**Product**
A pair of sliding rails that carries a 1U server in a four-post 19 inch rack and lets it be drawn out for service.

**Who needs it, and why**
- Data-centre technicians swap drives and whole servers from the front aisle. Screwed-in rails are slow to fit, and a loose server on fixed shelves can fall.

**Volume**
- 50,000 pairs a year.

**Must fit**
- EIA-310 rack: holes 9.5 mm square, outer holes of a unit 31.75 mm apart, columns 465.1 mm apart, clear opening 450 mm, posts 2 to 2.5 mm thick.
- 610 to 740 mm between the inner faces of front and rear posts.
- One unit, 44.45 mm, with equipment directly above and below.
- Server 430.5 mm wide. Each side has four headed studs on one level, 104, 195, 378 and 435 mm behind the front posts' rear face when home. Heads pass an 8 mm hole; necks fit a 4.5 mm slot.
- The server's ears may be screwed down with M5 at the unit's middle hole.

**Goals**
- Rails go in and come out without tools.
- Carries a 25 kg server, fully drawn out.
- Draws out at least 450 mm and stays there until released.
- Taking the server off needs a different action from sending it home.
- Two people can load the server from the aisle; nobody has to hold the rails.
- Moves with 50 N at most once under way.
- Stays home unscrewed with the rack tilted 5° forward.
- Withstands a 200 N pull or push on the server at either end of its travel, even if one rail takes it all.
- Every latch frees with 30 N or less.
- At most 3 kg a pair.

**Duty and environment**
- Drawn out monthly for ten years, indoors, dry, 10 to 40 °C.

## Design

**What the brief asks of the metal**

I size for 32 kg, which leaves about a quarter over the 25 kg server: 314 N a pair, 157 N a rail. The worst case is full extension, with the weight midway between the end studs. Positions below run back from the front post's rear face.

Beside the server there are (450 − 430.5) / 2 = 9.75 mm to the post's edge. Everything that moves forward must pass through that gap.

**Decisions**

1. **Two sliding stages, to load in the open.** A single stage could reach 450 mm, but the server's tail would have to be threaded in at the posts, between the neighbours above and below. With a middle member, the rails reach about 230 mm in front of the posts and receive the server in free air. Each stage travels 260 mm, 520 mm in all. At full extension the outer and middle members still overlap by 267 mm.

2. **Balls, not plain runners.** On plain runners bearing over the full 267 mm of overlap, the outer stage's reactions at 25 kg add up to about 370 N a rail. At a friction coefficient of 0.15 that is 55 N a rail, or 110 N a pair, against the 50 N allowed. I use 2.5 mm balls, 28 in the outer stage and 20 in the inner, grouped at the cage ends for the longest base.

3. **Three members in 10 mm.** The middle member's flange is S-shaped, with a raceway on each side, so the two ball rows nest. The slide is 38.8 mm high and 10 mm thick. The outer member's back lies 0.25 mm behind the post's edge, but it never moves forward. The middle member starts 1.9 mm from that back and clears the edge by 1.65 mm.

4. **1.2 mm S355 for the members.** At the first outer ball the middle member bears 157 N × 0.286 m = 45 N·m. Its section modulus is about 370 mm³, so the stress is about 120 MPa. The five long rolled sections weigh about 1.1 kg a rail. In 2 mm sheet they would weigh 1.8 kg and take the pair past 3 kg.

5. **Depth adjustment behind the slide, not in line with it.** In line, 130 mm of adjustment and 100 mm of overlap would leave about 380 mm for the slide in the 610 mm rack, and only 155 mm of overlap per stage at 450 mm out. So a channel slides in a sleeve on the outer member's back, outboard of the post's edge. It covers 549 to 830 mm between posts and can shorten by a further 11 mm, so that the 10 mm front pins can pass the post.

6. **Pins carry, latches only retain.** Stepped pins with 9 mm collars sit in the square holes. In front, a 0.6 mm spring leaf has two hooks that drop 2.0 mm behind the post's edge. Its root lies nearly in line with the hooks, so a push on the rail pulls along the leaf. At the rear, the post enters sideways between pins and cross bar, and two sprung barbs close over its edge, also by 2.0 mm.

7. **Two pawls for two releases.** One pawl that locked both ways would, once lifted, let a server come off when it was meant to go home. Instead, two pawls of the inner member drop before and behind a block in the middle member. A link with its lug near the server's front moves 4.5 mm each way. Pulled, it lifts the front pawl and the server goes home; pushed, it lifts the rear one and the server comes off. The block meets the pawls below their pivots, so load draws them in.

8. **The rails hold themselves out.** When the inner member leaves, a sprung pawl on the middle member drops before a bridge pressed from the outer member's web. The returning inner member pushes it clear. The same bridge stops the middle member's outward travel.

9. **Finding the balls again.** An acetal guide funnels the inner member in. Its finger keeps the inner cage at the mouth until an entering rivet presses it down.

10. **Staying home.** A rubber buffer takes the closing blow, and its nub snaps into a hole in the tail plate. At 5° a 25 kg server pulls with 21 N.

11. **One rail for both sides.** The mounting features are symmetric about the long axis, so the same rail, turned over, serves the other side.

**Making it at 50,000 pairs a year**

- **Members, sleeve, channel:** pierced and rolled from coil, zinc plated. This asks for one symmetric section throughout and holes clear of the bends.
- **Front bracket:** 1.5 mm S355, blanked and formed, then its holes punched so that they stay round beside the bend.
- **Rear bracket, tail plate, link, lock block, middle member's pawl, cages:** progressive dies, one thickness each.
- **Latches and leaf springs:** hard 301 strip; the latches' main bends have a radius of four thicknesses.
- **Lock pawls:** pressed and sintered, one level with one hole.
- **Wire springs:** wound on a wire former.
- **Pins, bushes, ear nut, rivets, studs:** cold headed.
- **Guide:** injection moulded. **Buffer:** compression moulded NBR.
- **Bought:** 96 balls a pair.

**Assembly**

1. Press the bushes into the rear bracket, rivet on latch and spring, then rivet the bracket to the channel.
2. Weld the tail plate to the inner member and plate them. Fit the greased link, chassis catch, lock pawls, spring and stop stud.
3. Laser-weld the lock block into the middle member and plate them. Slide in the loaded inner cage from the rear, then rivet on the pawl and its spring behind it, and the stop rivet.
4. Rivet the tongue's stop into the sleeve. Spot-weld sleeve and front bracket to the outer member and plate the weldment. Press in the bushes and ear nut, and rivet on the front latch.
5. Lay in the outer cage and balls, feed in the middle member from the rear, fold the end tab and press on the buffer. Snap in the entry guide.
6. Slide the channel into the sleeve, press its tongue flat and screw in the pins.
7. Push in the inner member with its link pulled, and try every latch.

**Check against the brief**

| Target | Verdict |
|---|---|
| 610 to 740 mm between posts | Met: 549 to 830 mm |
| 44.45 mm unit | Not shown: 43.8 mm over the rear latch's rivet heads; with the collars resting 0.25 mm low in their holes, under 0.1 mm is left below for all tolerances. The rivet heads or the bracket's ears must be made lower before release |
| Opening, holes, posts, M5 ear screw | Met: 1.65 mm clear of the post's edge, 9 mm collars in 9.5 mm holes, 3.2 mm of room for the post, M5 nut at the middle hole |
| Studs | Places, 8 mm holes and 4.5 mm slots met; head height to be asked of the buyer, as only 1.9 mm passes the lock block |
| Rails fitted without tools | Met: the channel gives 11 mm for the 10 mm pins, and fingers work the latches |
| 25 kg drawn out | Sized for 32 kg at about 120 MPa; load test to follow |
| 450 mm travel, locked | Travel met: 520 mm; lock not met while the link can stay pushed, see below |
| Separate action to remove | Push instead of pull, but not met while the link can stay pushed, see below |
| Loading with rails unattended | Met: middle members lock out |
| 50 N to move | To be tested |
| Home at 5° tilt | To be tested; nub estimated at 25 N a rail |
| 200 N at either end | Not met while the front latch can be overbent, see below; the rest to be tested |
| Latches 30 N | To be tested; estimates are 8 to 14 N, without the link's new spring |
| 3 kg a pair | Met by estimate: about 2.5 kg |
| Monthly use, ten years | To be tested |
| Indoors, dry, 10 to 40 °C | Met: acetal and NBR bear 80 °C; all steel but the balls is coated or stainless, and dry air spares the balls too |

**Weak spots, all still open**

- A rearward push ends in the front latch. With 200 N on one rail, 1.7 mm off the 8 × 0.6 mm neck, bending is about 710 MPa. Full-hard 301 yields at about 965 MPa and should bear it, but this is the first thing to test.
- The front latch has no stop against overbending; bent about twice as far as needed, it takes a set. Its hooks may then miss the post, and a push could free the pins and drop the server. Before release, the leaf must be given ears that catch on the front bracket's outboard side soon after the hooks clear; a stop inboard of the hooks would stand in the middle member's path. The ears' shape is still to be worked out: they must be wider than the 14.6 mm slot through which the leaf goes in from the front, and two square bends of four thicknesses would set them 5.4 mm outboard, where about 2.5 mm is wanted.
- One rail alone, right out, is weak sideways. Server, locks and both rails must act as a frame, which the load test has to prove.
- The raceways are not hardened and will bed in. If the server then takes over 50 N to move, they need harder strip.
- The channel has 0.2 mm of play in height. At 830 mm only 134 mm overlap, so a closed server sags slightly at its rear; how far, against the room above the unit below, is still to be worked out.
- The link's self-centring has little force to spare and depends on grease. Left pushed, it keeps the rear pawl up, and the server can be drawn right off and fall. Before release, it must be given a return spring that centres it without grease, within the 30 N for a latch. Still to be worked out are the spring's force, against the dry friction of cam and foot, and its place: where the lock block passes, only 1.9 mm is free before the inner member's web. The model still lacks this spring, the front latch's ears, and the lower rivet heads or bracket ears at the rear.

design.py (build123d, millimetres) builds the pieces and their assembly, and ends with product, the parts list, where each made piece names the folder of its shop programs. Its other words: bodies: what moves as one, the first standing still; show: about six seconds of the product at work; stands: false if it is held, hung or bolted down; mounted: what a wall, door or bench holds; carries: the load of its use; yearly: how many are made in a year; spec: the ratings, loads, sizes and flows of such a product; tools: tool points with their payload. Part 1 of 2:

FILE: design.py
"""A pair of tool-less 1U sliding rack rails, closed and set for the least mounting depth."""
from math import copysign, cos, degrees, radians, sin

from build123d import *


# In a rail, x runs back from the front post, y inboard from the outer member's back, z up from the middle.
# A bent section is a list of legs: a length, or (angle to the left, inside radius).

# Stock
THICK, SHEET, THIN, LEAF, FOIL = 1.5, 1.2, 1.0, 0.6, 0.3
LEAF_BEND, LEAF_CORNER = 4 * LEAF, 1.5
K_FACTOR = 0.4
JOGGLE_ANGLE = 35


def joggle(rise, t, r=None, angle=JOGGLE_ANGLE):
    """The legs that step a sheet to the left by rise, and how far they run."""
    r, a = r or t, radians(angle)
    slope = (abs(rise) - (2 * r + t) * (1 - cos(a))) / sin(a)
    turn = copysign(angle, rise)
    return [(turn, r), slope, (-turn, r)], (2 * r + t) * sin(a) + slope * cos(a)


def developed(legs, t):
    """The length of the legs in the flat."""
    return sum(radians(abs(leg[0])) * (leg[1] + K_FACTOR * t) if isinstance(leg, tuple) else leg for leg in legs)


def mirrored(half):
    """The corners of a whole outline, from those above its axis."""
    return half + [(x, -z, r) for x, z, r in reversed(half)]


def turned(u, v, angle):
    a = radians(angle)
    return u * cos(a) - v * sin(a), u * sin(a) + v * cos(a)


# Rack 19 (EIA-310): holes 9.5 square
HOLE_PITCH, COLUMNS, OPENING = 15.875, 465.1, 450
CHASSIS = 430.5  # the server's width
SLIDE_HEIGHT, SLIDE_THICK = 38.8, 10
SPAN, ADJUSTMENT = 549, 281  # between the posts' inner faces
SHORTEST, LONGEST = -11, ADJUSTMENT + 2  # the channel's travel: it gives way for the pins to pass the post
POST_ROOM = 3.2  # for the post's sheet, behind each barb
PIN_Y = SLIDE_THICK - (COLUMNS - CHASSIS) / 2
POST_EDGE_Y = PIN_Y + (COLUMNS - OPENING) / 2
BARB_Y = POST_EDGE_Y - 2
RAIL_PITCH = 57.5

# Raceways; the middle member's web has a shallow rib, in whose hollow the stops pass
BALL, WRAP, LIP_WRAP = 2.5, 30, 48  # degrees round the ball on either side, and toward the free edges
RACE, TIGHT_BEND, INNER_BEND = BALL / 2 + 0.03, 1, 1.3
WEB_GAP, HOLLOW, HOLLOW_Z = 0.7, 1.3, 7.7
SIN, COS = sin(radians(WRAP)), cos(radians(WRAP))
MIDDLE_FACE = 2 * SHEET + WEB_GAP
DECK = MIDDLE_FACE + HOLLOW  # the rib's inboard face
INNER_BACK = SLIDE_THICK - SHEET
INNER_BALL_Y = SLIDE_THICK - (SHEET + INNER_BEND) * (1 + SIN) - RACE * SIN
OUTER_BALL_Y = INNER_BALL_Y + (2 * RACE + SHEET) * SIN
OUTER_BALL_Z = SLIDE_HEIGHT / 2 - SHEET - RACE
INNER_BALL_Z = OUTER_BALL_Z - (2 * RACE + SHEET) * COS
FLANK = (INNER_BALL_Y - RACE * SIN - MIDDLE_FACE - TIGHT_BEND * (1 - SIN)) / COS
DECK_STEP, DECK_RUN = joggle(-HOLLOW, SHEET)
OUTER_LEGS = [OUTER_BALL_Z + RACE * COS - 2 * SHEET * (1 - COS) - SHEET, (90, SHEET),
              OUTER_BALL_Y - (RACE + 2 * SHEET) * SIN - 2 * SHEET, (-WRAP, SHEET), (WRAP + LIP_WRAP, RACE)]
MIDDLE_LEGS = [HOLLOW_Z, *DECK_STEP, INNER_BALL_Z + (RACE - TIGHT_BEND) * COS - FLANK * SIN - HOLLOW_Z - DECK_RUN,
               (90 - WRAP, TIGHT_BEND), FLANK, (2 * WRAP, RACE), (-WRAP - LIP_WRAP, RACE)]
INNER_LEGS = [INNER_BALL_Z - (RACE + SHEET + INNER_BEND) * COS, (-90 - WRAP, INNER_BEND), (WRAP + LIP_WRAP, RACE)]

# Members
OUTER_FRONT, OUTER_REAR = 18, 552
MOUTH, MIDDLE_FRONT, INNER_END, MIDDLE_REAR = 30, 39, 540.9, 544.8  # the entry guide and the inner member begin at the mouth
STROKE = 260  # of each of the two
END_RELIEF, END_TAB, END_SLOPE, END_RAMP, TAIL_BEVEL = 1.5, 22, 15, 3, 5
OUTER_END = OUTER_REAR - 2 * SHEET - END_RAMP * cos(radians(END_SLOPE)) - END_RELIEF
OUTER_END_LEGS = [END_RELIEF, (END_SLOPE, SHEET), END_RAMP, (90 - END_SLOPE, SHEET), 4]  # clear of the rear post's edge

# A rubber buffer on the outer member's end tab takes the closing blow; its nub snaps into the tail plate and holds the slide shut
BUFFER_REAR, BUFFER_WIDTH = 553, 26
BUFFER_FOOT, BUFFER_TOP, BUFFER_GRIP, NUB_X, NUB, NUB_TIP, NUB_HEIGHT, NUB_HOLE = 3.2, 8.5, 0.3, 548, 4.5, 2.5, 1.2, 4
BUFFER_OUTLINE = [(MIDDLE_REAR, SHEET, 0), (OUTER_END + END_RELIEF, SHEET, 0), (OUTER_REAR - SHEET, BUFFER_FOOT, 0),
                  (BUFFER_REAR, BUFFER_FOOT, 0), (BUFFER_REAR, BUFFER_TOP, 0.5), (MIDDLE_REAR, BUFFER_TOP, 0.5)]

# Lock: two pawls of the inner member drop before and behind a block of the middle one; under load they draw themselves in
BLOCK_X, BLOCK_Z, BLOCK_LENGTH, BLOCK_HEIGHT, BLOCK_THICK, SLANT = 55, -5, 16, 5, 2.5, 0.2
LOCK_SPAN, LOCK_Z, LOCK_FOOT, LOCK_NOSE, LOCK_FACE, LOCK_BOSS, LOCK_THICK, LOCK_LIFT = 35, 2.4, -7.3, 26, 4.5, 4.5, 3, 14


def block_end(z):
    """Half the block's length at z."""
    return BLOCK_LENGTH / 2 + SLANT * (BLOCK_Z - z)


LOCK_GAP = LOCK_SPAN - LOCK_NOSE  # half the room between the two noses
LOCK_X = BLOCK_X + STROKE + block_end(LOCK_FOOT) - LOCK_GAP
LOCK_Y, LOCK_DROP = INNER_BACK - 0.05 - LOCK_THICK / 2, LOCK_FOOT - LOCK_Z
BLOCK_TOP, BLOCK_BOTTOM = BLOCK_Z + BLOCK_HEIGHT / 2, BLOCK_Z - BLOCK_HEIGHT / 2
BLOCK_OUTLINE = [(BLOCK_X + side * block_end(z), z, 0.5) for side, z in ((-1, BLOCK_TOP), (-1, BLOCK_BOTTOM), (1, BLOCK_BOTTOM), (1, BLOCK_TOP))]
LOCK_OUTLINE = [(-LOCK_BOSS, LOCK_BOSS, 4), (-LOCK_BOSS, -LOCK_BOSS, 4), (0, -LOCK_BOSS, 3), (LOCK_NOSE - 1.5, LOCK_DROP, 1),
                (LOCK_NOSE, LOCK_DROP, 0.3), (LOCK_NOSE + SLANT * LOCK_FACE, LOCK_DROP + LOCK_FACE, 0.5), (1, LOCK_BOSS, 6)]
LOCK_WIRE, LOCK_COIL, LOCK_COIL_Z, LOCK_LEG, LOCK_SPLAY = 0.9, 3.3, 6.3, 16, 10
LOCK_PLACES = [(LOCK_X - LOCK_SPAN, LOCK_Z), (LOCK_X, LOCK_COIL_Z), (LOCK_X + LOCK_SPAN, LOCK_Z)]
STOP_STUD = 6  # meets the block when the slide is shut
STOP_X = BLOCK_X - BLOCK_LENGTH / 2 - STOP_STUD / 2 * (1 + SLANT ** 2) ** 0.5

# Release link: pulled, its cam lifts the front pawl and the server goes home; pushed, it lifts the rear one and the server comes out
LINK_FRONT, LINK_REAR, LINK_EDGE, LINK_TRAVEL, LINK_CAM = 52, LOCK_X + 16, -10.3, 4.5, 7
LINK_RIVET_XS, LINK_RIVET_Z, LINK_PAD, LUG_LOW, LUG_HIGH = (68, 252), 1, 12, -1.5, 9
LINK_LEGS = [LINK_REAR - LINK_FRONT - 2 * THIN, (90, THIN), 1.6]
RAMP_FROM, RAMP_TO, RAMP_TOP = LOCK_GAP + 1.5, LINK_REAR - LOCK_X, LOCK_FOOT + 1  # the idle pawl climbs a ramp, and so helps the link back
FOOT_LENGTH, FOOT_ROOT, FOOT_LEGS, FOOT_RELIEF, RELIEF_DEPTH = 10, -9.1, [(35, THIN), 1.6], 1.5, 0.6  # the cam's foot
FOOT_SIDE = [(FOOT_LENGTH / 2 + FOOT_RELIEF, LINK_EDGE, 0.5), (FOOT_LENGTH / 2 + FOOT_RELIEF, FOOT_ROOT + RELIEF_DEPTH, 0.5),
             (FOOT_LENGTH / 2, FOOT_ROOT + RELIEF_DEPTH, 0.5), (FOOT_LENGTH / 2, FOOT_ROOT, 0)]
LINK_OUTLINE = [
    (LINK_FRONT, LUG_HIGH, 0), (LINK_RIVET_XS[0] + LINK_PAD, LUG_HIGH, 2), (LINK_RIVET_XS[0] + LINK_PAD, LOCK_FOOT, 1),
    (LINK_RIVET_XS[1] - LINK_PAD, LOCK_FOOT, 1), (LINK_RIVET_XS[1] - LINK_PAD, LUG_HIGH, 2), (LINK_RIVET_XS[1] + LINK_PAD, LUG_HIGH, 2),
    (LINK_RIVET_XS[1] + LINK_PAD, BLOCK_TOP, 2), (LOCK_X - RAMP_TO, RAMP_TOP, 2), (LOCK_X - RAMP_FROM, LOCK_FOOT, 0.5), (LOCK_X - LOCK_GAP, LOCK_FOOT, 0.3),
    (LOCK_X - LOCK_GAP + LINK_CAM, LOCK_FOOT + LINK_CAM, 0.5), (LOCK_X + LOCK_GAP - LINK_CAM, LOCK_FOOT + LINK_CAM, 0.5),
    (LOCK_X + LOCK_GAP, LOCK_FOOT, 0.3), (LOCK_X + RAMP_FROM, LOCK_FOOT, 0.5), (LINK_REAR, RAMP_TOP, 0.5), (LINK_REAR, LINK_EDGE, 0.5),
    *[(LOCK_X + side * x, z, r) for side in (1, -1) for x, z, r in FOOT_SIDE[::side]],
    (LINK_FRONT + 4, LINK_EDGE, 0.5), (LINK_FRONT + 4, LUG_LOW, 0.5), (LINK_FRONT, LUG_LOW, 0)]

# Entry guide: its ribs lead the inner member's grooves to the balls; its finger keeps the inner cage at the mouth until a lock rivet presses it
GUIDE_FOOT, GUIDE_TOP, GUIDE_SILL, GUIDE_LEAD = 2.1, 8.7, 3.55, MOUTH + 3.5
GUIDE_OUTSIDE, GUIDE_THROAT, GUIDE_MOUTH, GUIDE_CHAMFER = 16, 13.2, 14.6, 2
PRONG, PRONG_TIP, PRONG_LEAN, PRONG_FULL, PRONG_REAR = 2.3, 0.6, 0.5, 37.5, 44
FINGER_X, FINGER_REAR, FINGER_WIDTH, FINGER_SWING = 68, 73.5, 5.5, 1.8
SNAP_X, SNAP_REAR, SNAP_Z, SNAP_WIDTH, SNAP_BARB = 42, 45, -4.4, 3.2, 0.5
GUIDE_WALL = [(MOUTH, GUIDE_MOUTH, 0), (GUIDE_LEAD, GUIDE_THROAT, 0), (MIDDLE_FRONT, GUIDE_THROAT, 0),
              (MIDDLE_FRONT, GUIDE_OUTSIDE, 0), (MOUTH, GUIDE_OUTSIDE, 0)]
GUIDE_BAR = [(MOUTH, GUIDE_FOOT, 0), (GUIDE_LEAD, GUIDE_FOOT, 0), (GUIDE_LEAD, GUIDE_SILL, 0), (GUIDE_LEAD - 1, GUIDE_SILL, 0),
             (MOUTH, GUIDE_FOOT + 0.5, 0)]
FINGER = [(GUIDE_LEAD - 1, GUIDE_SILL, 0), (GUIDE_LEAD, GUIDE_FOOT, 0), (FINGER_REAR, DECK - SHEET, 0),
          (FINGER_REAR, DECK, 0), (FINGER_X + 1.8, DECK + 1.2, 0), (FINGER_X + 1.2, DECK + 1.2, 0), (FINGER_X, DECK + 0.55, 0),
          (FINGER_X, DECK, 0), (GUIDE_LEAD + 2, DECK, 0)]
SNAP_FACE = DECK - SHEET - 0.1
SNAP = [(GUIDE_LEAD, GUIDE_FOOT, 0), (SNAP_REAR, GUIDE_FOOT, 0), (SNAP_REAR, SNAP_FACE - 0.2, 0), (SNAP_X + 0.6, SNAP_FACE + 0.1 + SNAP_BARB, 0),
        (SNAP_X, SNAP_FACE + 0.1 + SNAP_BARB, 0), (SNAP_X, SNAP_FACE, 0), (GUIDE_LEAD, SNAP_FACE, 0)]


def window(front, rear, z, height, r=0.5):
    return [(x, z + dz, corner) for x, dz, corner in mirrored([(front, height / 2, r), (rear, height / 2, r)])]


GUIDE_WINDOWS = [window(MOUTH, FINGER_REAR + 1, LOCK_Z, FINGER_WIDTH + 1), window(SNAP_X - 0.05, SNAP_REAR + 0.5, SNAP_Z, SNAP_WIDTH + 0.6, 0.3)]

# Cages
OUTER_CAGE_LENGTH, INNER_CAGE_LENGTH, BALL_END, BALL_PITCH, OUTER_GROUP, INNER_GROUP = 244, 202, 4, 5, 7, 5
OUTER_CAGE_Y, INNER_CAGE_Y, CAGE_FLAT = SHEET + WEB_GAP / 2, DECK + 0.33, 8.55
OUTER_POCKET, INNER_POCKET, POCKET_SET_BACK, POCKET_LEAN = BALL + 0.2, BALL - 0.2, 0.67, 10
CAGE_RIM = 0.6  # past the balls' middle, so that the cut edges lie sunk between the members' lips
CAGE_BAR, CAGE_PARKED = 3, FINGER_X - 3.5  # the bar before the finger's window, and the cage's front while the finger has it


def ball_xs(length, group):
    """A group of balls at each end of a cage."""
    return [side * (length / 2 - BALL_END - BALL_PITCH * i) for side in (-1, 1) for i in range(group)]


OUTER_BALL_XS, INNER_BALL_XS = ball_xs(OUTER_CAGE_LENGTH, OUTER_GROUP), ball_xs(INNER_CAGE_LENGTH, INNER_GROUP)
CAGE_STEP, CAGE_RUN = joggle(-HOLLOW, FOIL)
POCKET_RISE = (INNER_BALL_Y - (INNER_CAGE_Y - HOLLOW + 1.5 * FOIL) - (POCKET_SET_BACK + 1.5 * FOIL) * sin(radians(POCKET_LEAN))) / cos(radians(POCKET_LEAN))
CAGE_CORNER = INNER_BALL_Z - turned(POCKET_SET_BACK + 1.5 * FOIL, POCKET_RISE, POCKET_LEAN)[0]
OUTER_CAGE_LEGS = [OUTER_BALL_Z - 1.5 * FOIL, (90, FOIL), OUTER_BALL_Y + CAGE_RIM - OUTER_CAGE_Y - 1.5 * FOIL]
INNER_CAGE_LEGS = [CAGE_FLAT, *CAGE_STEP, CAGE_CORNER - CAGE_FLAT - CAGE_RUN, (90 + POCKET_LEAN, FOIL), POCKET_RISE + CAGE_RIM]
OUTER_CAGE_X = MOUTH + 1 + (OUTER_CAGE_LENGTH + STROKE) / 2
INNER_CAGE_X = CAGE_PARKED + (LOCK_X + LOCK_SPAN - FINGER_X + INNER_CAGE_LENGTH) / 2  # it rolls from where the rear lock rivet frees it
OUTER_ROWS = (OUTER_BALL_XS, OUTER_CAGE_X, OUTER_BALL_Y, OUTER_BALL_Z)
INNER_ROWS = (INNER_BALL_XS, INNER_CAGE_X, INNER_BALL_Y, INNER_BALL_Z)

# Lock-out pawl of the middle member, with a finger hole to free it by hand, and its spring
PAWL_X, PAWL_Z, PAWL_OPEN, PAWL_LOCKED = 390, 4.3, -2, 10.5
PAWL_HEEL, PAWL_NECK, PAWL_TIP, PAWL_EDGE, PAWL_BOSS, PAWL_BEND, PAWL_GRIP, PAWL_GRIP_AT = -34, 6, 22, -2.3, 4.3, 0.9, 6.5, (-28, -8.3)
PAWL_CAM = RACE + SHEET - INNER_BALL_Z - PAWL_Z  # it lies on the inner member's flange
PAWL_LEGS = [(-90, PAWL_BEND), SHEET + HOLLOW - PAWL_BEND]
PAWL_OUTLINE = [(PAWL_BOSS, PAWL_EDGE, 0.6), (PAWL_BOSS, PAWL_BOSS, 3), (-PAWL_BOSS, PAWL_BOSS, 8), (PAWL_HEEL, -3, 3), (PAWL_HEEL, -14, 4), (-22, -14, 4),
                (-13, -7, 4), (2, -7, 4), (16.5, PAWL_CAM, 2), (19.5, PAWL_CAM, 1), (27, PAWL_EDGE, 0.8)]
PAWL_WINDOW = [(PAWL_X + x, PAWL_Z + z, 0.8) for x, z in (
    turned(PAWL_NECK - 1, 0.7, -PAWL_OPEN), turned(PAWL_TIP + 1, 0.7, -PAWL_OPEN),
    turned(PAWL_TIP + 1, PAWL_EDGE - 0.2, -PAWL_LOCKED), turned(PAWL_NECK - 1, PAWL_EDGE - 0.2, -PAWL_LOCKED))]
WIRE, COIL_R, COIL_X, COIL_GAP, SPRING_LEG = 0.7, 2.5, 435, 0.05, 22
COIL_Z = PAWL_Z + PAWL_EDGE + WIRE / 2 + COIL_R
HOOK_LEG, HOOK_R, HOOK_DEPTH, HOOK_HOLE = 12, 1, 1.3, 1.2
TOE, CRANK_RUN, CRANK_R = 4, 4, 2  # both wire springs end in a cranked toe
PAWL_PLACES = [(PAWL_X, PAWL_Z), (COIL_X, COIL_Z)]

# Stop: a bridge of the outer member's web; the pawl drops before it, and a rivet of the middle member stops behind it
STOP_LENGTH, STOP_Z, STOP_SPAN, STOP_HEIGHT, STOP_HEAD = 8, -3, 11, WEB_GAP + HOLLOW - 0.2, 7
STOP_FRONT = PAWL_X + PAWL_TIP + 1 - STROKE
OUTER_BRIDGE = (STOP_FRONT, STOP_Z, STOP_LENGTH, STOP_SPAN, STOP_HEIGHT)
STOP_RIVET_X = STOP_FRONT + STOP_LENGTH + STROKE + STOP_HEAD / 2
OUTER_CAGE_NOTCH = window(-OUTER_CAGE_LENGTH, STOP_FRONT + STOP_LENGTH + 1 + STROKE / 2 - OUTER_CAGE_X, STOP_Z, STOP_SPAN + 1, 1)
INNER_CAGE_NOTCH = window(PAWL_X + PAWL_HEEL - 1 - INNER_CAGE_X, INNER_CAGE_LENGTH, 0, 2 * (CAGE_FLAT + CAGE_RUN + 0.2), 1)
FINGER_WINDOW = window(CAGE_BAR - INNER_CAGE_LENGTH / 2, FINGER_REAR + 2 - CAGE_PARKED - INNER_CAGE_LENGTH / 2, LOCK_Z, FINGER_WIDTH + 1.5)

# Sleeve and extension channel
SLEEVE_FRONT, SLEEVE_REAR, CHANNEL_FRONT, CHANNEL_REAR = 110, 463, 48, 508.5
CHANNEL_HEIGHT, LIP_Z, RIB_Z = 39.8, 16, 6
CHANNEL_BACK, CHANNEL_DEPTH, PLAY, EDGE_PLAY = -3, 7, 0.2, 0.1
RIB, RIB_RUN = joggle(SHEET, SHEET)
FLOOR, FLOOR_RUN = joggle(CHANNEL_BACK + PLAY + SHEET, SHEET)
RIB_Y = CHANNEL_BACK - 1.5 * SHEET
CHANNEL_LEGS = [RIB_Z, *RIB, CHANNEL_HEIGHT / 2 - 2 * SHEET - RIB_Z - RIB_RUN, (-90, SHEET),
                CHANNEL_DEPTH - 4 * SHEET, (-90, SHEET), CHANNEL_HEIGHT / 2 - 2 * SHEET - LIP_Z]
SLEEVE_LEGS = [RIB_Z, *FLOOR, CHANNEL_HEIGHT / 2 + EDGE_PLAY - SHEET - RIB_Z - FLOOR_RUN, (-90, SHEET),
               CHANNEL_DEPTH + 2 * PLAY - 2 * SHEET, (-90, SHEET), CHANNEL_HEIGHT / 2 + EDGE_PLAY - SHEET - LIP_Z]
TONGUE_ROOT, TONGUE_TIP, TONGUE_WINDOW, TONGUE_WIDTH = 81.5, 101.5, 107.5, 7
TONGUE_LEGS = [TONGUE_TIP - TONGUE_ROOT - 2 * SHEET, (90, SHEET), 1.4]
CHANNEL_HOLE, CHANNEL_HOLE_XS = 4.5, (72.5, 492.5)

# Rivets: shank, head, its height, tail, its height, grip, length of the shoulder, its diameter
SHOULDER, LOCK_SHOULDER, PIVOT_PLAY, SUNK_HEAD, PIVOT_HEAD, RIVET_EDGE = 4, 5, 0.15, 3.6, 5.5, 0.3
SHOULDER_HOLE = SHOULDER + PIVOT_PLAY
BRACKET_RIVET = (3, 5, 0.9, 4.8, 0.9, 2 * SHEET)
LEAF_RIVET = (2, 4, 0.6, 3.4, 0.6, SHEET + LEAF)
FLUSH_RIVET = (2, SUNK_HEAD, 0, 3.4, 0.6, SHEET + LEAF)
SHOULDER_RIVET = (2.5, PIVOT_HEAD, 0.6, 4.2, 0.7, SHEET, THIN + 0.2, SHOULDER)
PAWL_RIVET = (2.5, 7, 0.6, 4.2, 0.6, SHEET, THICK + 0.1, SHOULDER)
LINK_RIVET = (2.5, PIVOT_HEAD, 0.5, 4, 0, SHEET, THIN + 0.2, SHOULDER)
LOCK_RIVET = (4, 7, 0.6, 5.6, 0, SHEET, LOCK_THICK + 0.1, LOCK_SHOULDER)
STUD_RIVET = (4, STOP_STUD, 3.5, 5.6, 0, SHEET)
STOP_RIVET = (4, STOP_HEAD, HOLLOW, 5.6, 0.6, SHEET)
RIVET_HOLE, SMALL_HOLE, PIVOT_HOLE, LOCK_HOLE = (rivet[0] + 0.1 for rivet in (BRACKET_RIVET, LEAF_RIVET, SHOULDER_RIVET, LOCK_RIVET))

BRACKET_HOLES = [(x, z) for x in (483, 502.5) for z in (-12.3, 12.3)]
SPRING_HOLES = [(512.5, 0), (522.5, 0)]
STUD_X, STUD_ROOM = TONGUE_TIP + LONGEST + PIVOT_HEAD / 2, 6  # the tongue's stop
SWEEP_X = OUTER_CAGE_X + (OUTER_CAGE_LENGTH + STROKE + PIVOT_HEAD) / 2 + 0.5  # a rivet that brings a lagging outer cage along
MIDDLE_HOLES = [(PIVOT_HOLE, [*PAWL_PLACES, (SWEEP_X, 0)]), (LOCK_HOLE, [(STOP_RIVET_X, STOP_Z)]), (HOOK_HOLE, [(COIL_X + HOOK_LEG, COIL_Z - COIL_R)])]

# Pins, their bushes and the ear nut: collars for square holes of 9.5; M4 tails, and M5 for rack screws
COLLAR, COLLAR_LENGTH, COLLAR_CONE, NOSE, PIN_LENGTH = 9, 4.5, 0.7, 6.5, 10
M4, M5, PITCH = 4, 5, {4: 0.7, 5: 0.8}
CROSS, CROSS_WIDTH, CROSS_DEPTH, CROSS_MOUTH, CROSS_CORE, PIN_NECK = 4.4, 1.1, 2.4, 3.2, 2.3, 3.1  # for a PH2 driver
BUSH, BUSH_LENGTH, NUT_NOSE, NUT_BODY, NUT_TAIL = 6.5, 4, 6.9, 8, 6
BUSH_HOLE, BUSH_SPIGOT, NUT_HOLE, PRESS_FIT, SPIGOT_LEAD = 5.5, 1.1, 7, 0.09, 0.2
PIN_TAIL = SHEET + BUSH_LENGTH
PIN_ZS = (-HOLE_PITCH, HOLE_PITCH)
DRAWN_COLLAR = 1.5  # in the middle of the rear flange, tapped M5 for a transport screw
FLANGE_Y, FLANGE_CORNER = -13.5, 2

# Front bracket: a coined step takes its front inboard; the latch lies in its window, between two guides, and in a slot that runs round the corner
BRACKET_HEIGHT, STEP_X, WINDOW_FRONT, WINDOW_REAR, WINDOW_HEIGHT, SLOT_HEIGHT, GUIDES_FRONT, GUIDES_REAR = 43, 10.5, 7.5, 30, 16.6, 14.6, 14, 17
FRONT_TAIL, FRONT_BEND, STEP_RISE, STEP_ANGLE = 49, 1.2, 1.6, 50
STEP, STEP_RUN = joggle(-STEP_RISE, THICK, FRONT_BEND, STEP_ANGLE)
CORNER_X, SLOT_Z, WINDOW_Z = THICK + FRONT_BEND, SLOT_HEIGHT / 2, WINDOW_HEIGHT / 2
FLANGE_FLAT = STEP_RISE - CORNER_X - FLANGE_Y
FRONT_LEGS = [FLANGE_FLAT, (-90, FRONT_BEND), STEP_X - STEP_RUN / 2 - CORNER_X, *STEP, FRONT_TAIL - STEP_X - STEP_RUN / 2]
FRONT_OUTLINE = [(0, BRACKET_HEIGHT / 2, 0), (15, BRACKET_HEIGHT / 2, 4), (18.5, 18, 2), (26, 18, 1.5),
                 (34.5, 6.4, 14), (FRONT_TAIL, 6.4, 1)]
FRONT_WINDOW = mirrored([(CORNER_X, SLOT_Z, 0), (WINDOW_FRONT, SLOT_Z, 0.4), (WINDOW_FRONT, WINDOW_Z, 0.5), (GUIDES_FRONT, WINDOW_Z, 0.5),
                         (GUIDES_FRONT, SLOT_Z, 0.4), (GUIDES_REAR, SLOT_Z, 0.4), (GUIDES_REAR, WINDOW_Z, 0.5), (WINDOW_REAR, WINDOW_Z, 1)])
FLANGE_NOTCH = window(FLANGE_Y + FLANGE_FLAT - 0.5, 2 * STEP_RISE, 0, SLOT_HEIGHT)  # seen from the front
FRONT_HOLES = [(NUT_HOLE, 0), *[(BUSH_HOLE, z) for z in PIN_ZS]]

# Front latch: one stepped leaf, riveted by its tail to the outer member; its root lies in line with its hooks, so a push on the rail doesn't lift them
LATCH_NOSE, LATCH_TAIL, LATCH_WIDTH, LATCH_WAIST, LATCH_STEP_X, LATCH_RIVET_X = -9.5, 29.5, 14, 9, 9.5, 26.5
LATCH_SHOULDER, LATCH_WAIST_FRONT, LATCH_WAIST_REAR = 17.5, 18.5, 24
LATCH_ROOT, HOOK_RAMP, HOOK_TURN, FRONT_SWING = 23.5, 5.3, 70, 5
RELIEF = 1  # behind each hook's fold
NECK_Y, LATCH_FLAT = BARB_Y + LEAF_BEND + LEAF / 2, LATCH_WIDTH / 2 - LEAF - LEAF_BEND
HOOK_LEGS = [LATCH_FLAT, (-90, LEAF_BEND)]
LATCH_STEP, LATCH_RUN = joggle(-NECK_Y - LEAF / 2, LEAF, LEAF_BEND, 33)
LATCH_LEGS = [LATCH_STEP_X - LATCH_RUN / 2 + POST_ROOM, *LATCH_STEP, LATCH_TAIL - LATCH_STEP_X - LATCH_RUN / 2]
LATCH_NECK = [(-POST_ROOM, LATCH_FLAT, 0), (RELIEF - POST_ROOM, LATCH_FLAT, 0.5), (RELIEF - POST_ROOM, LATCH_WIDTH / 2, 0.5)]
LATCH_PLATE = [(LATCH_SHOULDER, LATCH_WIDTH / 2, 1), (LATCH_WAIST_FRONT, LATCH_WAIST / 2, 1.5), (LATCH_WAIST_REAR, LATCH_WAIST / 2, 1),
               (LATCH_WAIST_REAR, LATCH_WIDTH / 2, 1), (LATCH_TAIL, LATCH_WIDTH / 2, 1.5)]
NOTCH_Z = LATCH_WAIST / 2 + 0.6
OUTER_NOTCH = mirrored([(OUTER_FRONT - 1, WINDOW_Z + 1, 0), (LATCH_WAIST_FRONT + 1, NOTCH_Z, 1), (LATCH_ROOT, NOTCH_Z, 0.6)])

# Rear bracket, latch and spring
PIVOT_X, EAR_FRONT, EAR_REAR, EAR_Z, LUG_FRONT, LUG_REAR = 513.7, 509, 525, 20.1, 539.5, 542.5
PIVOT_Y, EAR_LEG, EAR_CORNER = -8, 8, 4
PLATE_FRONT, PLATE_Y, PLATE_BACK = SLEEVE_REAR - SHORTEST, CHANNEL_BACK + SHEET / 2, CHANNEL_BACK + SHEET
WAIST_Z, PLATE_Z, ARM_Z = EAR_Z - 2.5 * SHEET, EAR_Z - 0.2, EAR_Z + 0.1 + THIN
EAR_WINDOW_Z = 16.3  # clear of the ear's bend
EAR_WINDOW = [(CHANNEL_REAR, 8, 5), (518.9, 8, 5), (518.9, EAR_WINDOW_Z, 2.5), (CHANNEL_REAR, EAR_WINDOW_Z, 2.5)]
REAR_RISE, REAR_LAND = 1.1, 1.25  # a step keeps the flange's bend clear of the bushes
REAR_STEP, REAR_RUN = joggle(REAR_RISE, SHEET, TIGHT_BEND, 28)
REAR_LEGS = [SPAN - PLATE_FRONT - REAR_RUN - REAR_LAND - SHEET - TIGHT_BEND, *REAR_STEP, REAR_LAND, (-90, TIGHT_BEND),
             CHANNEL_BACK + REAR_RISE - TIGHT_BEND - FLANGE_Y]
EAR_LEGS = [EAR_Z - 2 * SHEET, (-90, SHEET), EAR_LEG]
REAR_OUTLINE = [(PLATE_FRONT, WAIST_Z, 2), (LUG_FRONT, WAIST_Z, 1.2), (LUG_FRONT, ARM_Z, 0.6), (LUG_REAR, ARM_Z, 0.6),
                (LUG_REAR, PLATE_Z, 0.6), (SPAN, PLATE_Z, 0)]
BAR_FRONT, BAR_REAR, PAD_Z, PAD_WIDENS = 565.5, 572, 5.5, 1
BAR_Y, BAR_BEND, PAD_RISE, LATCH_SWING, ARM_BOSS, ARM_INBOARD = -14, 4 * THIN, 1.2, 4.2, 4.4, 4.5
WING_FRONT, WING_REAR, SPINE_FRONT, SPINE_Z, LOBE_X, SPRING_PRELOAD = 519.5, 531.5, 508.5, 6, 524, 0.4
PAD, PAD_RUN = joggle(PAD_RISE, THIN, BAR_BEND, 20)
BAR_LEGS = [PAD_Z, *PAD, ARM_Z - THIN - BAR_BEND - PAD_Z - PAD_RUN, (90, BAR_BEND), THIN]
PAD_Y, ARM_ROOT = BAR_Y - PAD_RISE, BAR_Y + BAR_BEND + 1.5 * THIN
ARM_CLEAR = CHANNEL_BACK - (LUG_REAR - PIVOT_X) * sin(radians(LATCH_SWING))
POST_Y = POST_EDGE_Y + 0.3
ARM_OUTLINE = [
    (BAR_REAR, ARM_ROOT, 0), (BAR_REAR, ARM_INBOARD, 4), (LUG_FRONT, ARM_INBOARD, 2), (LUG_FRONT, PLATE_BACK, 0.5),
    (LUG_REAR + 1, PLATE_BACK, 0.5), (LUG_REAR + 1, ARM_CLEAR, 0.5), (WING_REAR, ARM_CLEAR, 2),
    (LOBE_X + 1.5, PLATE_BACK + SPRING_PRELOAD, 2), (LOBE_X - 1.5, PLATE_BACK + SPRING_PRELOAD, 2),
    (PIVOT_X + ARM_BOSS, PIVOT_Y + ARM_BOSS, 5), (PIVOT_X - ARM_BOSS, PIVOT_Y + ARM_BOSS, 4),
    (PIVOT_X - ARM_BOSS, PIVOT_Y - ARM_BOSS, 4), (LOBE_X, PIVOT_Y - ARM_BOSS, 20), (SPAN - 0.5, -9.5, 2),
    (SPAN - 0.5, POST_Y, 0.5), (SPAN + POST_ROOM, POST_Y, 0.5), (SPAN + POST_ROOM, BARB_Y, 0.5),
    (SPAN + POST_ROOM + 1, BARB_Y, 0.5), (SPAN + PIN_LENGTH, POST_Y, 2), (BAR_FRONT, POST_Y, 1.5), (BAR_FRONT, ARM_ROOT, 0)]
SPRING_OUTLINE = [(SPINE_FRONT, SPINE_Z, 2), (WING_FRONT, SPINE_Z, 3), (WING_FRONT, ARM_Z, 1), (WING_REAR, ARM_Z, 1)]

# Inner member's fittings; keyholes and M4 holes are the server maker's own
KEYHOLE_XS, KEYHOLE, KEY_NECK, KEY_SHIFT = (111, 202, 385, 442), 8, 4.5, 7
SCREW_XS, SCREW_HOLE = (185, 368, 425), 4.5
LEAF_Y = INNER_BACK - LEAF / 2
CATCH_REAR, CATCH_ROOT, CATCH_WIDTH, CATCH_SWING, CATCH_RIVET_XS = 150, 133, 14, 3.5, (138, 145)
CATCH_LEGS = [CATCH_REAR - KEYHOLE_XS[0] + KEY_SHIFT + KEYHOLE, (25, LEAF_BEND), 1.9]
SUNK_HOLES = [(SMALL_HOLE, SUNK_HEAD, [(x, 0) for x in CATCH_RIVET_XS]), (PIVOT_HOLE, LINK_RIVET[3], [(x, LINK_RIVET_Z) for x in LINK_RIVET_XS]),
              (LOCK_HOLE, LOCK_RIVET[3], [*LOCK_PLACES, (STOP_X, BLOCK_Z)])]
TAIL_REAR, TAIL_SLOT_X, TAIL_SLOT_Z, TAIL_GAP_Z = 577, 561.5, 9, 4.7
TAIL_HEIGHT = 28.5
TAIL_FRONT, TAIL_NECK_Z, TAIL_SLOT_REAR = 520, 9.5, 570
TAIL_STEP, TAIL_RUN = joggle(SHEET, THIN)
TAIL_SHOULDER = INNER_END + TAIL_RUN + 1
TAIL_LEGS = [INNER_END - TAIL_FRONT, *TAIL_STEP, TAIL_REAR - INNER_END - TAIL_RUN]
TAIL_OUTLINE = [(TAIL_FRONT, TAIL_NECK_Z, 2), (TAIL_SHOULDER, TAIL_NECK_Z, 0.5), (TAIL_SHOULDER, TAIL_HEIGHT / 2, 1),
                (TAIL_REAR, TAIL_HEIGHT / 2, 5), (TAIL_REAR, TAIL_GAP_Z, 0.5), (TAIL_SLOT_REAR, TAIL_GAP_Z, 0.5),
                (TAIL_SLOT_REAR, TAIL_SLOT_Z, 1), (TAIL_SLOT_X, TAIL_SLOT_Z, 1.5)]

THROUGH, STANDING = 30, (Align.CENTER, Align.CENTER, Align.MIN)
FRONT, BACK, OUTBOARD, INBOARD, UP, DOWN = (-1, 0, 0), (1, 0, 0), (0, -1, 0), (0, 1, 0), (0, 0, 1), (0, 0, -1)


def facing(way, x, y, z):
    return Plane((x, y, z), z_dir=way).location


def strip(start, heading, legs, t):
    """The section of a bent sheet, along its middle line."""
    with BuildSketch() as section:
        with BuildLine():
            at, way = Vector(start), Vector(turned(1, 0, heading))
            for leg in legs:
                edge = JernArc(at, way, leg[1] + t / 2, leg[0]) if isinstance(leg, tuple) else Line(at, at + way * leg)
                at, way = edge @ 1, edge % 1
        trace(line_width=t)
    return section.sketch


def outline(corners):
    """A polygon from (x, y, corner radius)."""
    with BuildSketch() as sketch:
        with BuildLine():
            Polyline([c[:2] for c in corners], close=True)
        make_face()
        for x, y, r in corners:
            if r:
                fillet(sketch.vertices().sort_by_distance((x, y, 0))[0], r)
    return sketch.sketch


def profile(front, rear, y, legs, t, z=0):
    """A length of a symmetric section; the legs run outward from the middle of its web, or inward from z."""
    with BuildPart() as length:
        with BuildSketch(Plane.ZY.offset(-rear)):
            add(strip((z, y), 180 if z else 0, legs, t))
            mirror(about=Plane.YZ)
        extrude(amount=rear - front)
    return length.part


def band(start, heading, legs, t, width, z=0):
    """A strip that is bent in plan."""
    with BuildPart() as bent:
        with BuildSketch(Plane.XY.offset(z)):
            add(strip(start, heading, legs, t))
        extrude(amount=width / 2, both=True)
    return bent.part


def cut(sketch, mode=Mode.SUBTRACT):
    """Punches a side view's sketch through the piece in hand."""
    extrude(Plane.XZ * sketch, amount=THROUGH, both=True, mode=mode)


def pierce(d, places):
    with BuildSketch() as holes:
        with Locations(*places):
            Circle(d / 2)
    cut(holes.sketch)


def add_bridge(y, front, z, length, span, height):
    """A strip of the web, sheared along both ends and pressed out."""
    ramp = abs(height)
    line = [(-span / 2, 0), (ramp - span / 2, height), (span / 2 - ramp, height), (span / 2, 0)]
    cut(outline(window(front, front + length, z, span, 0)))
    section = [(z + u, y + v + side * SHEET / 2, 0) for side in (1, -1) for u, v in line[::side]]
    extrude(Plane.ZY.offset(-front) * outline(section), amount=length, dir=BACK)


def slab(corners, y, t):
    """A side view's outline, from y inboard."""
    return extrude(Plane.XZ.offset(-y) * outline(corners), amount=t, dir=INBOARD, mode=Mode.PRIVATE)


def prism(corners, width, z=0):
    """A plan's outline, about z."""
    return extrude(Plane.XY.offset(z) * outline(corners), amount=width / 2, both=True, mode=Mode.PRIVATE)


def bevel_edges(x, length, y, z, edge, turn):
    """Tapers both edges of a section that ends in bends about y, z: the cut winds into the bend, as a straight cut in the flat does."""
    wedge = Plane.ZY.offset(-x) * Pos(z, y) * outline([(0, 0, 0), (*turned(5, 0, edge), 0), (*turned(5, 0, edge - 1.1 * turn), 0)])
    cutter = Solid.extrude_linear_with_rotation(wedge.face(), (x, y, z), (length, 0, 0), copysign(turn, -turn * length))
    add([cutter, cutter.mirror(Plane.XY)], mode=Mode.SUBTRACT)


def make_outer_member(bent=True):
    """Its bridge stops the middle member and catches the pawl; its end tab carries the buffer; the front latch bends into its notch."""
    y = SHEET / 2
    with BuildPart() as member:
        add(profile(OUTER_FRONT, OUTER_END, y, OUTER_LEGS, SHEET))
        add(band((OUTER_END, y), 0, OUTER_END_LEGS if bent else [developed(OUTER_END_LEGS, SHEET)], SHEET, END_TAB))
        if bent:
            add_bridge(y, *OUTER_BRIDGE)
        cut(outline(OUTER_NOTCH))
        pierce(SMALL_HOLE, [(LATCH_RIVET_X, 0)])
        pierce(STUD_ROOM, [(STUD_X, 0)])
    return member.part


def make_middle_member():
    """An S-shaped flange has a raceway on each side."""
    with BuildPart() as member:
        add(profile(MIDDLE_FRONT, MIDDLE_REAR, DECK - SHEET / 2, MIDDLE_LEGS, SHEET))
        for corners in (PAWL_WINDOW, *GUIDE_WINDOWS):
            cut(outline(corners))
        for d, places in MIDDLE_HOLES:
            pierce(d, places)
    return member.part


def make_inner_member():
    with BuildPart() as member:
        add(profile(MOUTH, INNER_END, INNER_BACK + SHEET / 2, INNER_LEGS, SHEET))
        bevel_edges(INNER_END - TAIL_BEVEL, TAIL_BEVEL, INNER_BALL_Y, INNER_BALL_Z, 180 + LIP_WRAP, -LIP_WRAP)
        with BuildSketch(mode=Mode.PRIVATE) as keyholes:
            with Locations(*[(x, 0) for x in KEYHOLE_XS]):
                Circle(KEYHOLE / 2)
                SlotCenterPoint((-KEY_SHIFT / 2, 0), (0, 0), KEY_NECK)
        cut(keyholes.sketch)
        pierce(SCREW_HOLE, [(x, 0) for x in SCREW_XS])
        for hole, sunk, places in SUNK_HOLES:
            with Locations(*[facing(INBOARD, x, SLIDE_THICK, z) for x, z in places]):
                CounterSinkHole(hole / 2, sunk / 2, SHEET, 90)
    return member.part


def make_outer_cage():
    with BuildPart() as cage:
        add(profile(-OUTER_CAGE_LENGTH / 2, OUTER_CAGE_LENGTH / 2, OUTER_CAGE_Y, OUTER_CAGE_LEGS, FOIL))
        with Locations(*[(x, OUTER_BALL_Y) for x in OUTER_BALL_XS]):
            Cylinder(OUTER_POCKET / 2, SLIDE_HEIGHT, mode=Mode.SUBTRACT)
        cut(outline(OUTER_CAGE_NOTCH))
    return cage.part


def make_inner_cage():
    """Its pockets are smaller than the balls and lie inside them, so the balls stay when the inner member is out."""
    with BuildPart() as cage:
        add(profile(-INNER_CAGE_LENGTH / 2, INNER_CAGE_LENGTH / 2, INNER_CAGE_Y, INNER_CAGE_LEGS, FOIL))
        with Locations(*[Pos(x, INNER_BALL_Y, side * INNER_BALL_Z) * Rot(-side * POCKET_LEAN, 0, 0)
                         for side in (-1, 1) for x in INNER_BALL_XS]):
            Cylinder(INNER_POCKET / 2, BALL, mode=Mode.SUBTRACT)
        cut(outline(INNER_CAGE_NOTCH))
        cut(outline(FINGER_WINDOW))
    return cage.part


def make_buffer():
    with BuildPart() as buffer:
        add(prism(BUFFER_OUTLINE, BUFFER_WIDTH))
        with Locations((OUTER_REAR - SHEET / 2, BUFFER_FOOT)):
            Box(SHEET - BUFFER_GRIP, 2 * OUTER_END_LEGS[-1], END_TAB, mode=Mode.SUBTRACT)
        with Locations(facing(INBOARD, NUB_X, BUFFER_TOP, 0)):
            Cone(NUB / 2, NUB_TIP / 2, NUB_HEIGHT, align=STANDING)
    return buffer.part


def make_sleeve():
    with BuildPart() as sleeve:
        add(profile(SLEEVE_FRONT, SLEEVE_REAR, -SHEET / 2, SLEEVE_LEGS, SHEET))
        pierce(PIVOT_HOLE, [(STUD_X, 0)])
    return sleeve.part

def make_extension_channel(bent=True):
    with BuildPart() as channel:
        add(profile(CHANNEL_FRONT, CHANNEL_REAR, RIB_Y, CHANNEL_LEGS, SHEET))
        cut(outline(mirrored([(TONGUE_ROOT, TONGUE_WIDTH / 2 + SHEET, 0), (TONGUE_WINDOW, TONGUE_WIDTH / 2 + SHEET, SHEET / 2)])))
        add(band((TONGUE_ROOT, RIB_Y), 0, TONGUE_LEGS if bent else [developed(TONGUE_LEGS, SHEET)], SHEET, TONGUE_WIDTH))
        pierce(CHANNEL_HOLE, [(x, 0) for x in CHANNEL_HOLE_XS])
        pierce(RIVET_HOLE, BRACKET_HOLES)
    return channel.part

def make_front_bracket():
    with BuildPart() as bracket:
        add(band((THICK / 2, FLANGE_Y), 90, FRONT_LEGS, THICK, BRACKET_HEIGHT))
        cut(outline(mirrored(FRONT_OUTLINE)), Mode.INTERSECT)
        fillet(bracket.edges().filter_by(Axis.X).group_by(Axis.Y)[0], FLANGE_CORNER)
        extrude(Plane.YZ * outline(FLANGE_NOTCH), amount=CORNER_X, dir=BACK, mode=Mode.SUBTRACT)
        cut(outline(FRONT_WINDOW))
        for d, z in FRONT_HOLES:
            with Locations(facing(FRONT, 0, PIN_Y, z)):
                Hole(d / 2, THICK)
    return bracket.part


def make_front_latch():
    """Two hooks ride over the edge of the post and drop before it; a finger on the nose frees them."""
    with BuildPart() as latch:
        add(band((-POST_ROOM, NECK_Y), 0, LATCH_LEGS, LEAF, SLOT_HEIGHT))
        cut(outline(mirrored(LATCH_NECK + LATCH_PLATE)), Mode.INTERSECT)
        add(profile(LATCH_NOSE, -POST_ROOM, NECK_Y, HOOK_LEGS, LEAF))
        bevel_edges(LATCH_NOSE + HOOK_RAMP, -HOOK_RAMP, BARB_Y, LATCH_FLAT, 0, HOOK_TURN)
        pierce(SMALL_HOLE, [(LATCH_RIVET_X, 0)])
    return latch.part


def make_rear_bracket():
    with BuildPart() as bracket:
        add(band((PLATE_FRONT, PLATE_Y), 0, REAR_LEGS, SHEET, 2 * ARM_Z))
        cut(outline(mirrored(REAR_OUTLINE)), Mode.INTERSECT)
        fillet(bracket.edges().filter_by(Axis.X).group_by(Axis.Y)[0], FLANGE_CORNER)
        add(profile(EAR_FRONT, EAR_REAR, PLATE_Y, EAR_LEGS, SHEET))
        fillet(bracket.edges(Select.LAST).filter_by(Axis.Z).group_by(Axis.Y)[0], EAR_CORNER)
        with Locations((PIVOT_X, PIVOT_Y)):
            Cylinder(PIVOT_HOLE / 2, 2 * ARM_Z, mode=Mode.SUBTRACT)
        for side in (-1, 1):
            cut(outline([(x, side * z, r) for x, z, r in EAR_WINDOW]))
        pierce(RIVET_HOLE, BRACKET_HOLES)
        pierce(SMALL_HOLE, SPRING_HOLES)
        with Locations(*[facing(BACK, SPAN, PIN_Y, z) for z in PIN_ZS]):
            Hole(BUSH_HOLE / 2, SHEET)
        with Locations(facing(FRONT, SPAN, PIN_Y, 0)):
            Cylinder((M5 + SHEET) / 2, SHEET + DRAWN_COLLAR, align=STANDING)
            Cylinder(M5 / 2, SHEET + DRAWN_COLLAR, align=STANDING, mode=Mode.SUBTRACT)
    return bracket.part


def make_rear_latch():
    """Each arm has a barb for the post, a seat for the spring, and a notch round the bracket's lug for both stops."""
    with BuildPart() as latch:
        add(profile(BAR_FRONT, BAR_REAR, PAD_Y, BAR_LEGS, THIN))
        with BuildSketch(Plane.XZ.offset(-PAD_Y)):
            add(outline(mirrored([(BAR_FRONT - PAD_WIDENS, PAD_Z - 2, 2), (BAR_FRONT, PAD_Z - 0.5, 0)])))
        extrude(amount=THIN / 2, both=True)
        with BuildSketch(Plane.XY.offset(ARM_Z - THIN), Plane.XY.offset(-ARM_Z)):
            add(outline(ARM_OUTLINE))
            with Locations((PIVOT_X, PIVOT_Y)):
                Circle(SHOULDER_HOLE / 2, mode=Mode.SUBTRACT)
        extrude(amount=THIN)
    return latch.part


def make_rear_latch_spring():
    with BuildPart() as spring:
        with BuildSketch(Plane.XZ.offset(-PLATE_BACK)):
            add(outline(mirrored(SPRING_OUTLINE)))
        extrude(amount=-LEAF)
        pierce(SMALL_HOLE, SPRING_HOLES)
    return spring.part


def make_tail_plate():
    with BuildPart() as tail:
        add(band((TAIL_FRONT, INNER_BACK - THIN / 2), 0, TAIL_LEGS, THIN, TAIL_HEIGHT))
        cut(outline(mirrored(TAIL_OUTLINE)), Mode.INTERSECT)
        pierce(NUB_HOLE, [(NUB_X, 0)])
    return tail.part


def make_chassis_catch():
    with BuildPart() as catch:
        add(band((CATCH_REAR, LEAF_Y), 180, CATCH_LEGS, LEAF, CATCH_WIDTH))
        fillet([e for e in catch.edges().filter_by(GeomType.LINE) if abs(e.length - LEAF) < 0.01], LEAF_CORNER)
        pierce(SMALL_HOLE, [(x, 0) for x in CATCH_RIVET_XS])
        pierce(KEYHOLE, [(KEYHOLE_XS[0] - KEY_SHIFT, 0)])  # drops over the stud's head
    return catch.part


def make_lock_block():
    with BuildPart() as block:
        add(slab(BLOCK_OUTLINE, DECK, BLOCK_THICK))
    return block.part


def make_lock_pawl():
    """Its sloping underside rides over the block one way; its nose stands against the block the other way."""
    with BuildPart() as pawl:
        add(slab(LOCK_OUTLINE, -LOCK_THICK / 2, LOCK_THICK))
        pierce(LOCK_SHOULDER + PIVOT_PLAY, [(0, 0)])
    return pawl.part


def make_release_link():
    """The finger's lug stands at the server's front, far from the mouth; the pawls' spring centres the link by its cam.

    The cam's foot slides in the corner of the inner member and takes the pawls' thrust; cam, ramps and foot are greased.
    """
    with BuildPart() as link:
        add(band((LINK_REAR, INNER_BACK - THIN / 2), 180, LINK_LEGS, THIN, -2 * LINK_EDGE))
        cut(outline(LINK_OUTLINE), Mode.INTERSECT)
        with BuildSketch(mode=Mode.PRIVATE) as slots:
            with Locations(*[(x, LINK_RIVET_Z) for x in LINK_RIVET_XS]):
                SlotOverall(2 * LINK_TRAVEL + SHOULDER, SHOULDER_HOLE)
        cut(slots.sketch)
        with BuildSketch(Plane.ZY.offset(-LOCK_X)):
            add(strip((FOOT_ROOT, INNER_BACK - THIN / 2), 180, FOOT_LEGS, THIN))
        extrude(amount=FOOT_LENGTH / 2, both=True)
    return link.part


def make_pawl():
    """Its catch reaches through the web to the outer member's bridge; the inner member pushes its cam aside; its heel puts the inner cage back in step."""
    with BuildPart() as pawl:
        with BuildSketch(Plane.ZY.offset(-PAWL_TIP)):
            add(strip((PAWL_EDGE, THICK / 2), 0, PAWL_LEGS, THICK))
        extrude(amount=PAWL_TIP - PAWL_NECK)
        add(slab(PAWL_OUTLINE, 0, THICK))
        pierce(SHOULDER_HOLE, [(0, 0)])
        pierce(PAWL_GRIP, [PAWL_GRIP_AT])
    return pawl.part


def torsion_spring(wire, r, angle, first, last, hook=0):
    """Close turns about y between two legs; the first may begin with a hook, and the last is cranked back into the plane of the first."""
    pitch = wire + COIL_GAP
    top = pitch * angle / 360
    with BuildPart() as spring:
        with BuildSketch(Plane.ZX.offset(-pitch / 2)):
            Circle(r + pitch / 2)
            Circle(r - pitch / 2, mode=Mode.SUBTRACT)
        extrude(amount=top + pitch)
        with BuildLine() as leg:
            if hook:
                FilletPolyline((-first, -hook, r), (-first, 0, r), (0, 0, r), radius=HOOK_R)
            else:
                Line((-first, 0, r), (0, 0, r))
        with BuildSketch(Plane(leg.wire() @ 0, z_dir=leg.wire() % 0)):
            Circle(wire / 2)
        sweep(path=leg.wire())
        with BuildLine(Plane.XY.rotated((0, angle, 0)).offset(r)) as leg:
            FilletPolyline((0, top), (last - TOE - CRANK_RUN, top), (last - TOE, 0), (last, 0), radius=CRANK_R)
        with BuildSketch(Plane(leg.wire() @ 0, z_dir=leg.wire() % 0)):
            Circle(wire / 2)
        sweep(path=leg.wire())
    return spring.part


def make_pawl_spring():
    """Its hook stands in the web; its toe lies on the web and presses the pawl's tail."""
    return torsion_spring(WIRE, COIL_R, 360, HOOK_LEG, SPRING_LEG, HOOK_DEPTH)


def make_lock_spring():
    """One leg presses each lock pawl; both tips lie against the inner member's web, and so stay on the pawls."""
    return torsion_spring(LOCK_WIRE, LOCK_COIL, 720 - 2 * LOCK_SPLAY, LOCK_LEG, LOCK_LEG)


def make_entry_guide():
    """Its prongs stand in the middle member's raceways, and a barb snaps into the web."""
    with BuildPart() as guide:
        extrude(Plane.XZ.offset(-GUIDE_FOOT) * outline(GUIDE_WALL), amount=GUIDE_TOP - GUIDE_FOOT, dir=INBOARD, taper=1)
        add(prism([(MOUTH, GUIDE_TOP - GUIDE_CHAMFER, 0), (GUIDE_LEAD, GUIDE_TOP, 0), (MOUTH, GUIDE_TOP, 0)], SLIDE_HEIGHT), mode=Mode.SUBTRACT)
        for x, lean, d in ((GUIDE_LEAD, PRONG_LEAN, PRONG_TIP), (PRONG_FULL, 0, PRONG), (PRONG_REAR, 0, PRONG)):
            with BuildSketch(Plane.YZ.offset(x)):
                with Locations((INNER_BALL_Y + lean, INNER_BALL_Z)):
                    Circle(d / 2)
        loft(ruled=True)
        mirror(about=Plane.XY)
        add([prism(GUIDE_BAR, 2 * GUIDE_MOUTH), prism(FINGER, FINGER_WIDTH, LOCK_Z), prism(SNAP, SNAP_WIDTH, SNAP_Z)])
    return guide.part


def revolved(corners):
    """A round piece from (radius, z, corner radius)."""
    with BuildPart() as body:
        with BuildSketch(Plane.XZ):
            add(outline(corners))
        revolve(axis=Axis.Z)
    return body.part


def pin_corners(shank, neck=()):
    """Tail, collar, nose and the core of its recess; the collar's face lies on z = 0."""
    r = shank / 2
    return [(0, -PIN_TAIL, 0), (r - 0.5, -PIN_TAIL, 0), (r, 0.5 - PIN_TAIL, 0), *(neck or [(r, 0, 0)]), (COLLAR / 2, 0, 0.3),
            (COLLAR / 2, COLLAR_LENGTH - COLLAR_CONE, 0.3), (NOSE / 2, COLLAR_LENGTH, 0.3), (NOSE / 2, PIN_LENGTH, 0.6),
            (CROSS_MOUTH / 2, PIN_LENGTH, 0), (CROSS_CORE / 2, PIN_LENGTH - CROSS_DEPTH, 0), (0, PIN_LENGTH - CROSS_DEPTH, 0)]


def make_pin():
    with BuildPart() as pin:
        relief = [(M4 / 2, -PITCH[M4], 0), (PIN_NECK / 2, -PITCH[M4], 0), (PIN_NECK / 2, 0, 0)]
        add(revolved(pin_corners(M4, relief)))
        with BuildSketch(Plane.XY.offset(PIN_LENGTH)):
            Rectangle(CROSS, CROSS_WIDTH)
            Rectangle(CROSS_WIDTH, CROSS)
        extrude(amount=-CROSS_DEPTH, mode=Mode.SUBTRACT)
    return pin.part


def bush_corners(body, length, hole, spigot):
    """A body below z = 0 and a spigot that is pressed into a flange."""
    r = (hole + PRESS_FIT) / 2
    return [(0, -length, 0), (body / 2, -length, 0.4), (body / 2, 0, 0), (r, 0, 0), (r, spigot - SPIGOT_LEAD, 0)]

BUSH_CORNERS = bush_corners(BUSH, BUSH_LENGTH, BUSH_HOLE, BUSH_SPIGOT) + [(BUSH_HOLE / 2 - SPIGOT_LEAD, BUSH_SPIGOT, 0)]
NUT_TIP = THICK + PIN_LENGTH
NUT_CORNERS = bush_corners(NUT_BODY, NUT_TAIL, NUT_HOLE, THICK) + [(NUT_NOSE / 2, THICK, 0), (NUT_NOSE / 2, NUT_TIP, 0.4)]


def make_pin_bush():
    """Knurled and pressed in behind a flange, which the pin then clamps against it."""
    with BuildPart() as bush:
        add(revolved(BUSH_CORNERS + [(0, BUSH_SPIGOT, 0)]))
        Hole(M4 / 2)
    return bush.part


def make_ear_nut():
    """Knurled and pressed in from behind, so that its shoulder takes the pull of the M5 screw in the server's ear."""
    with BuildPart() as nut:
        add(revolved(NUT_CORNERS + [(0, NUT_TIP, 0)]))
        Hole(M5 / 2)
    return nut.part
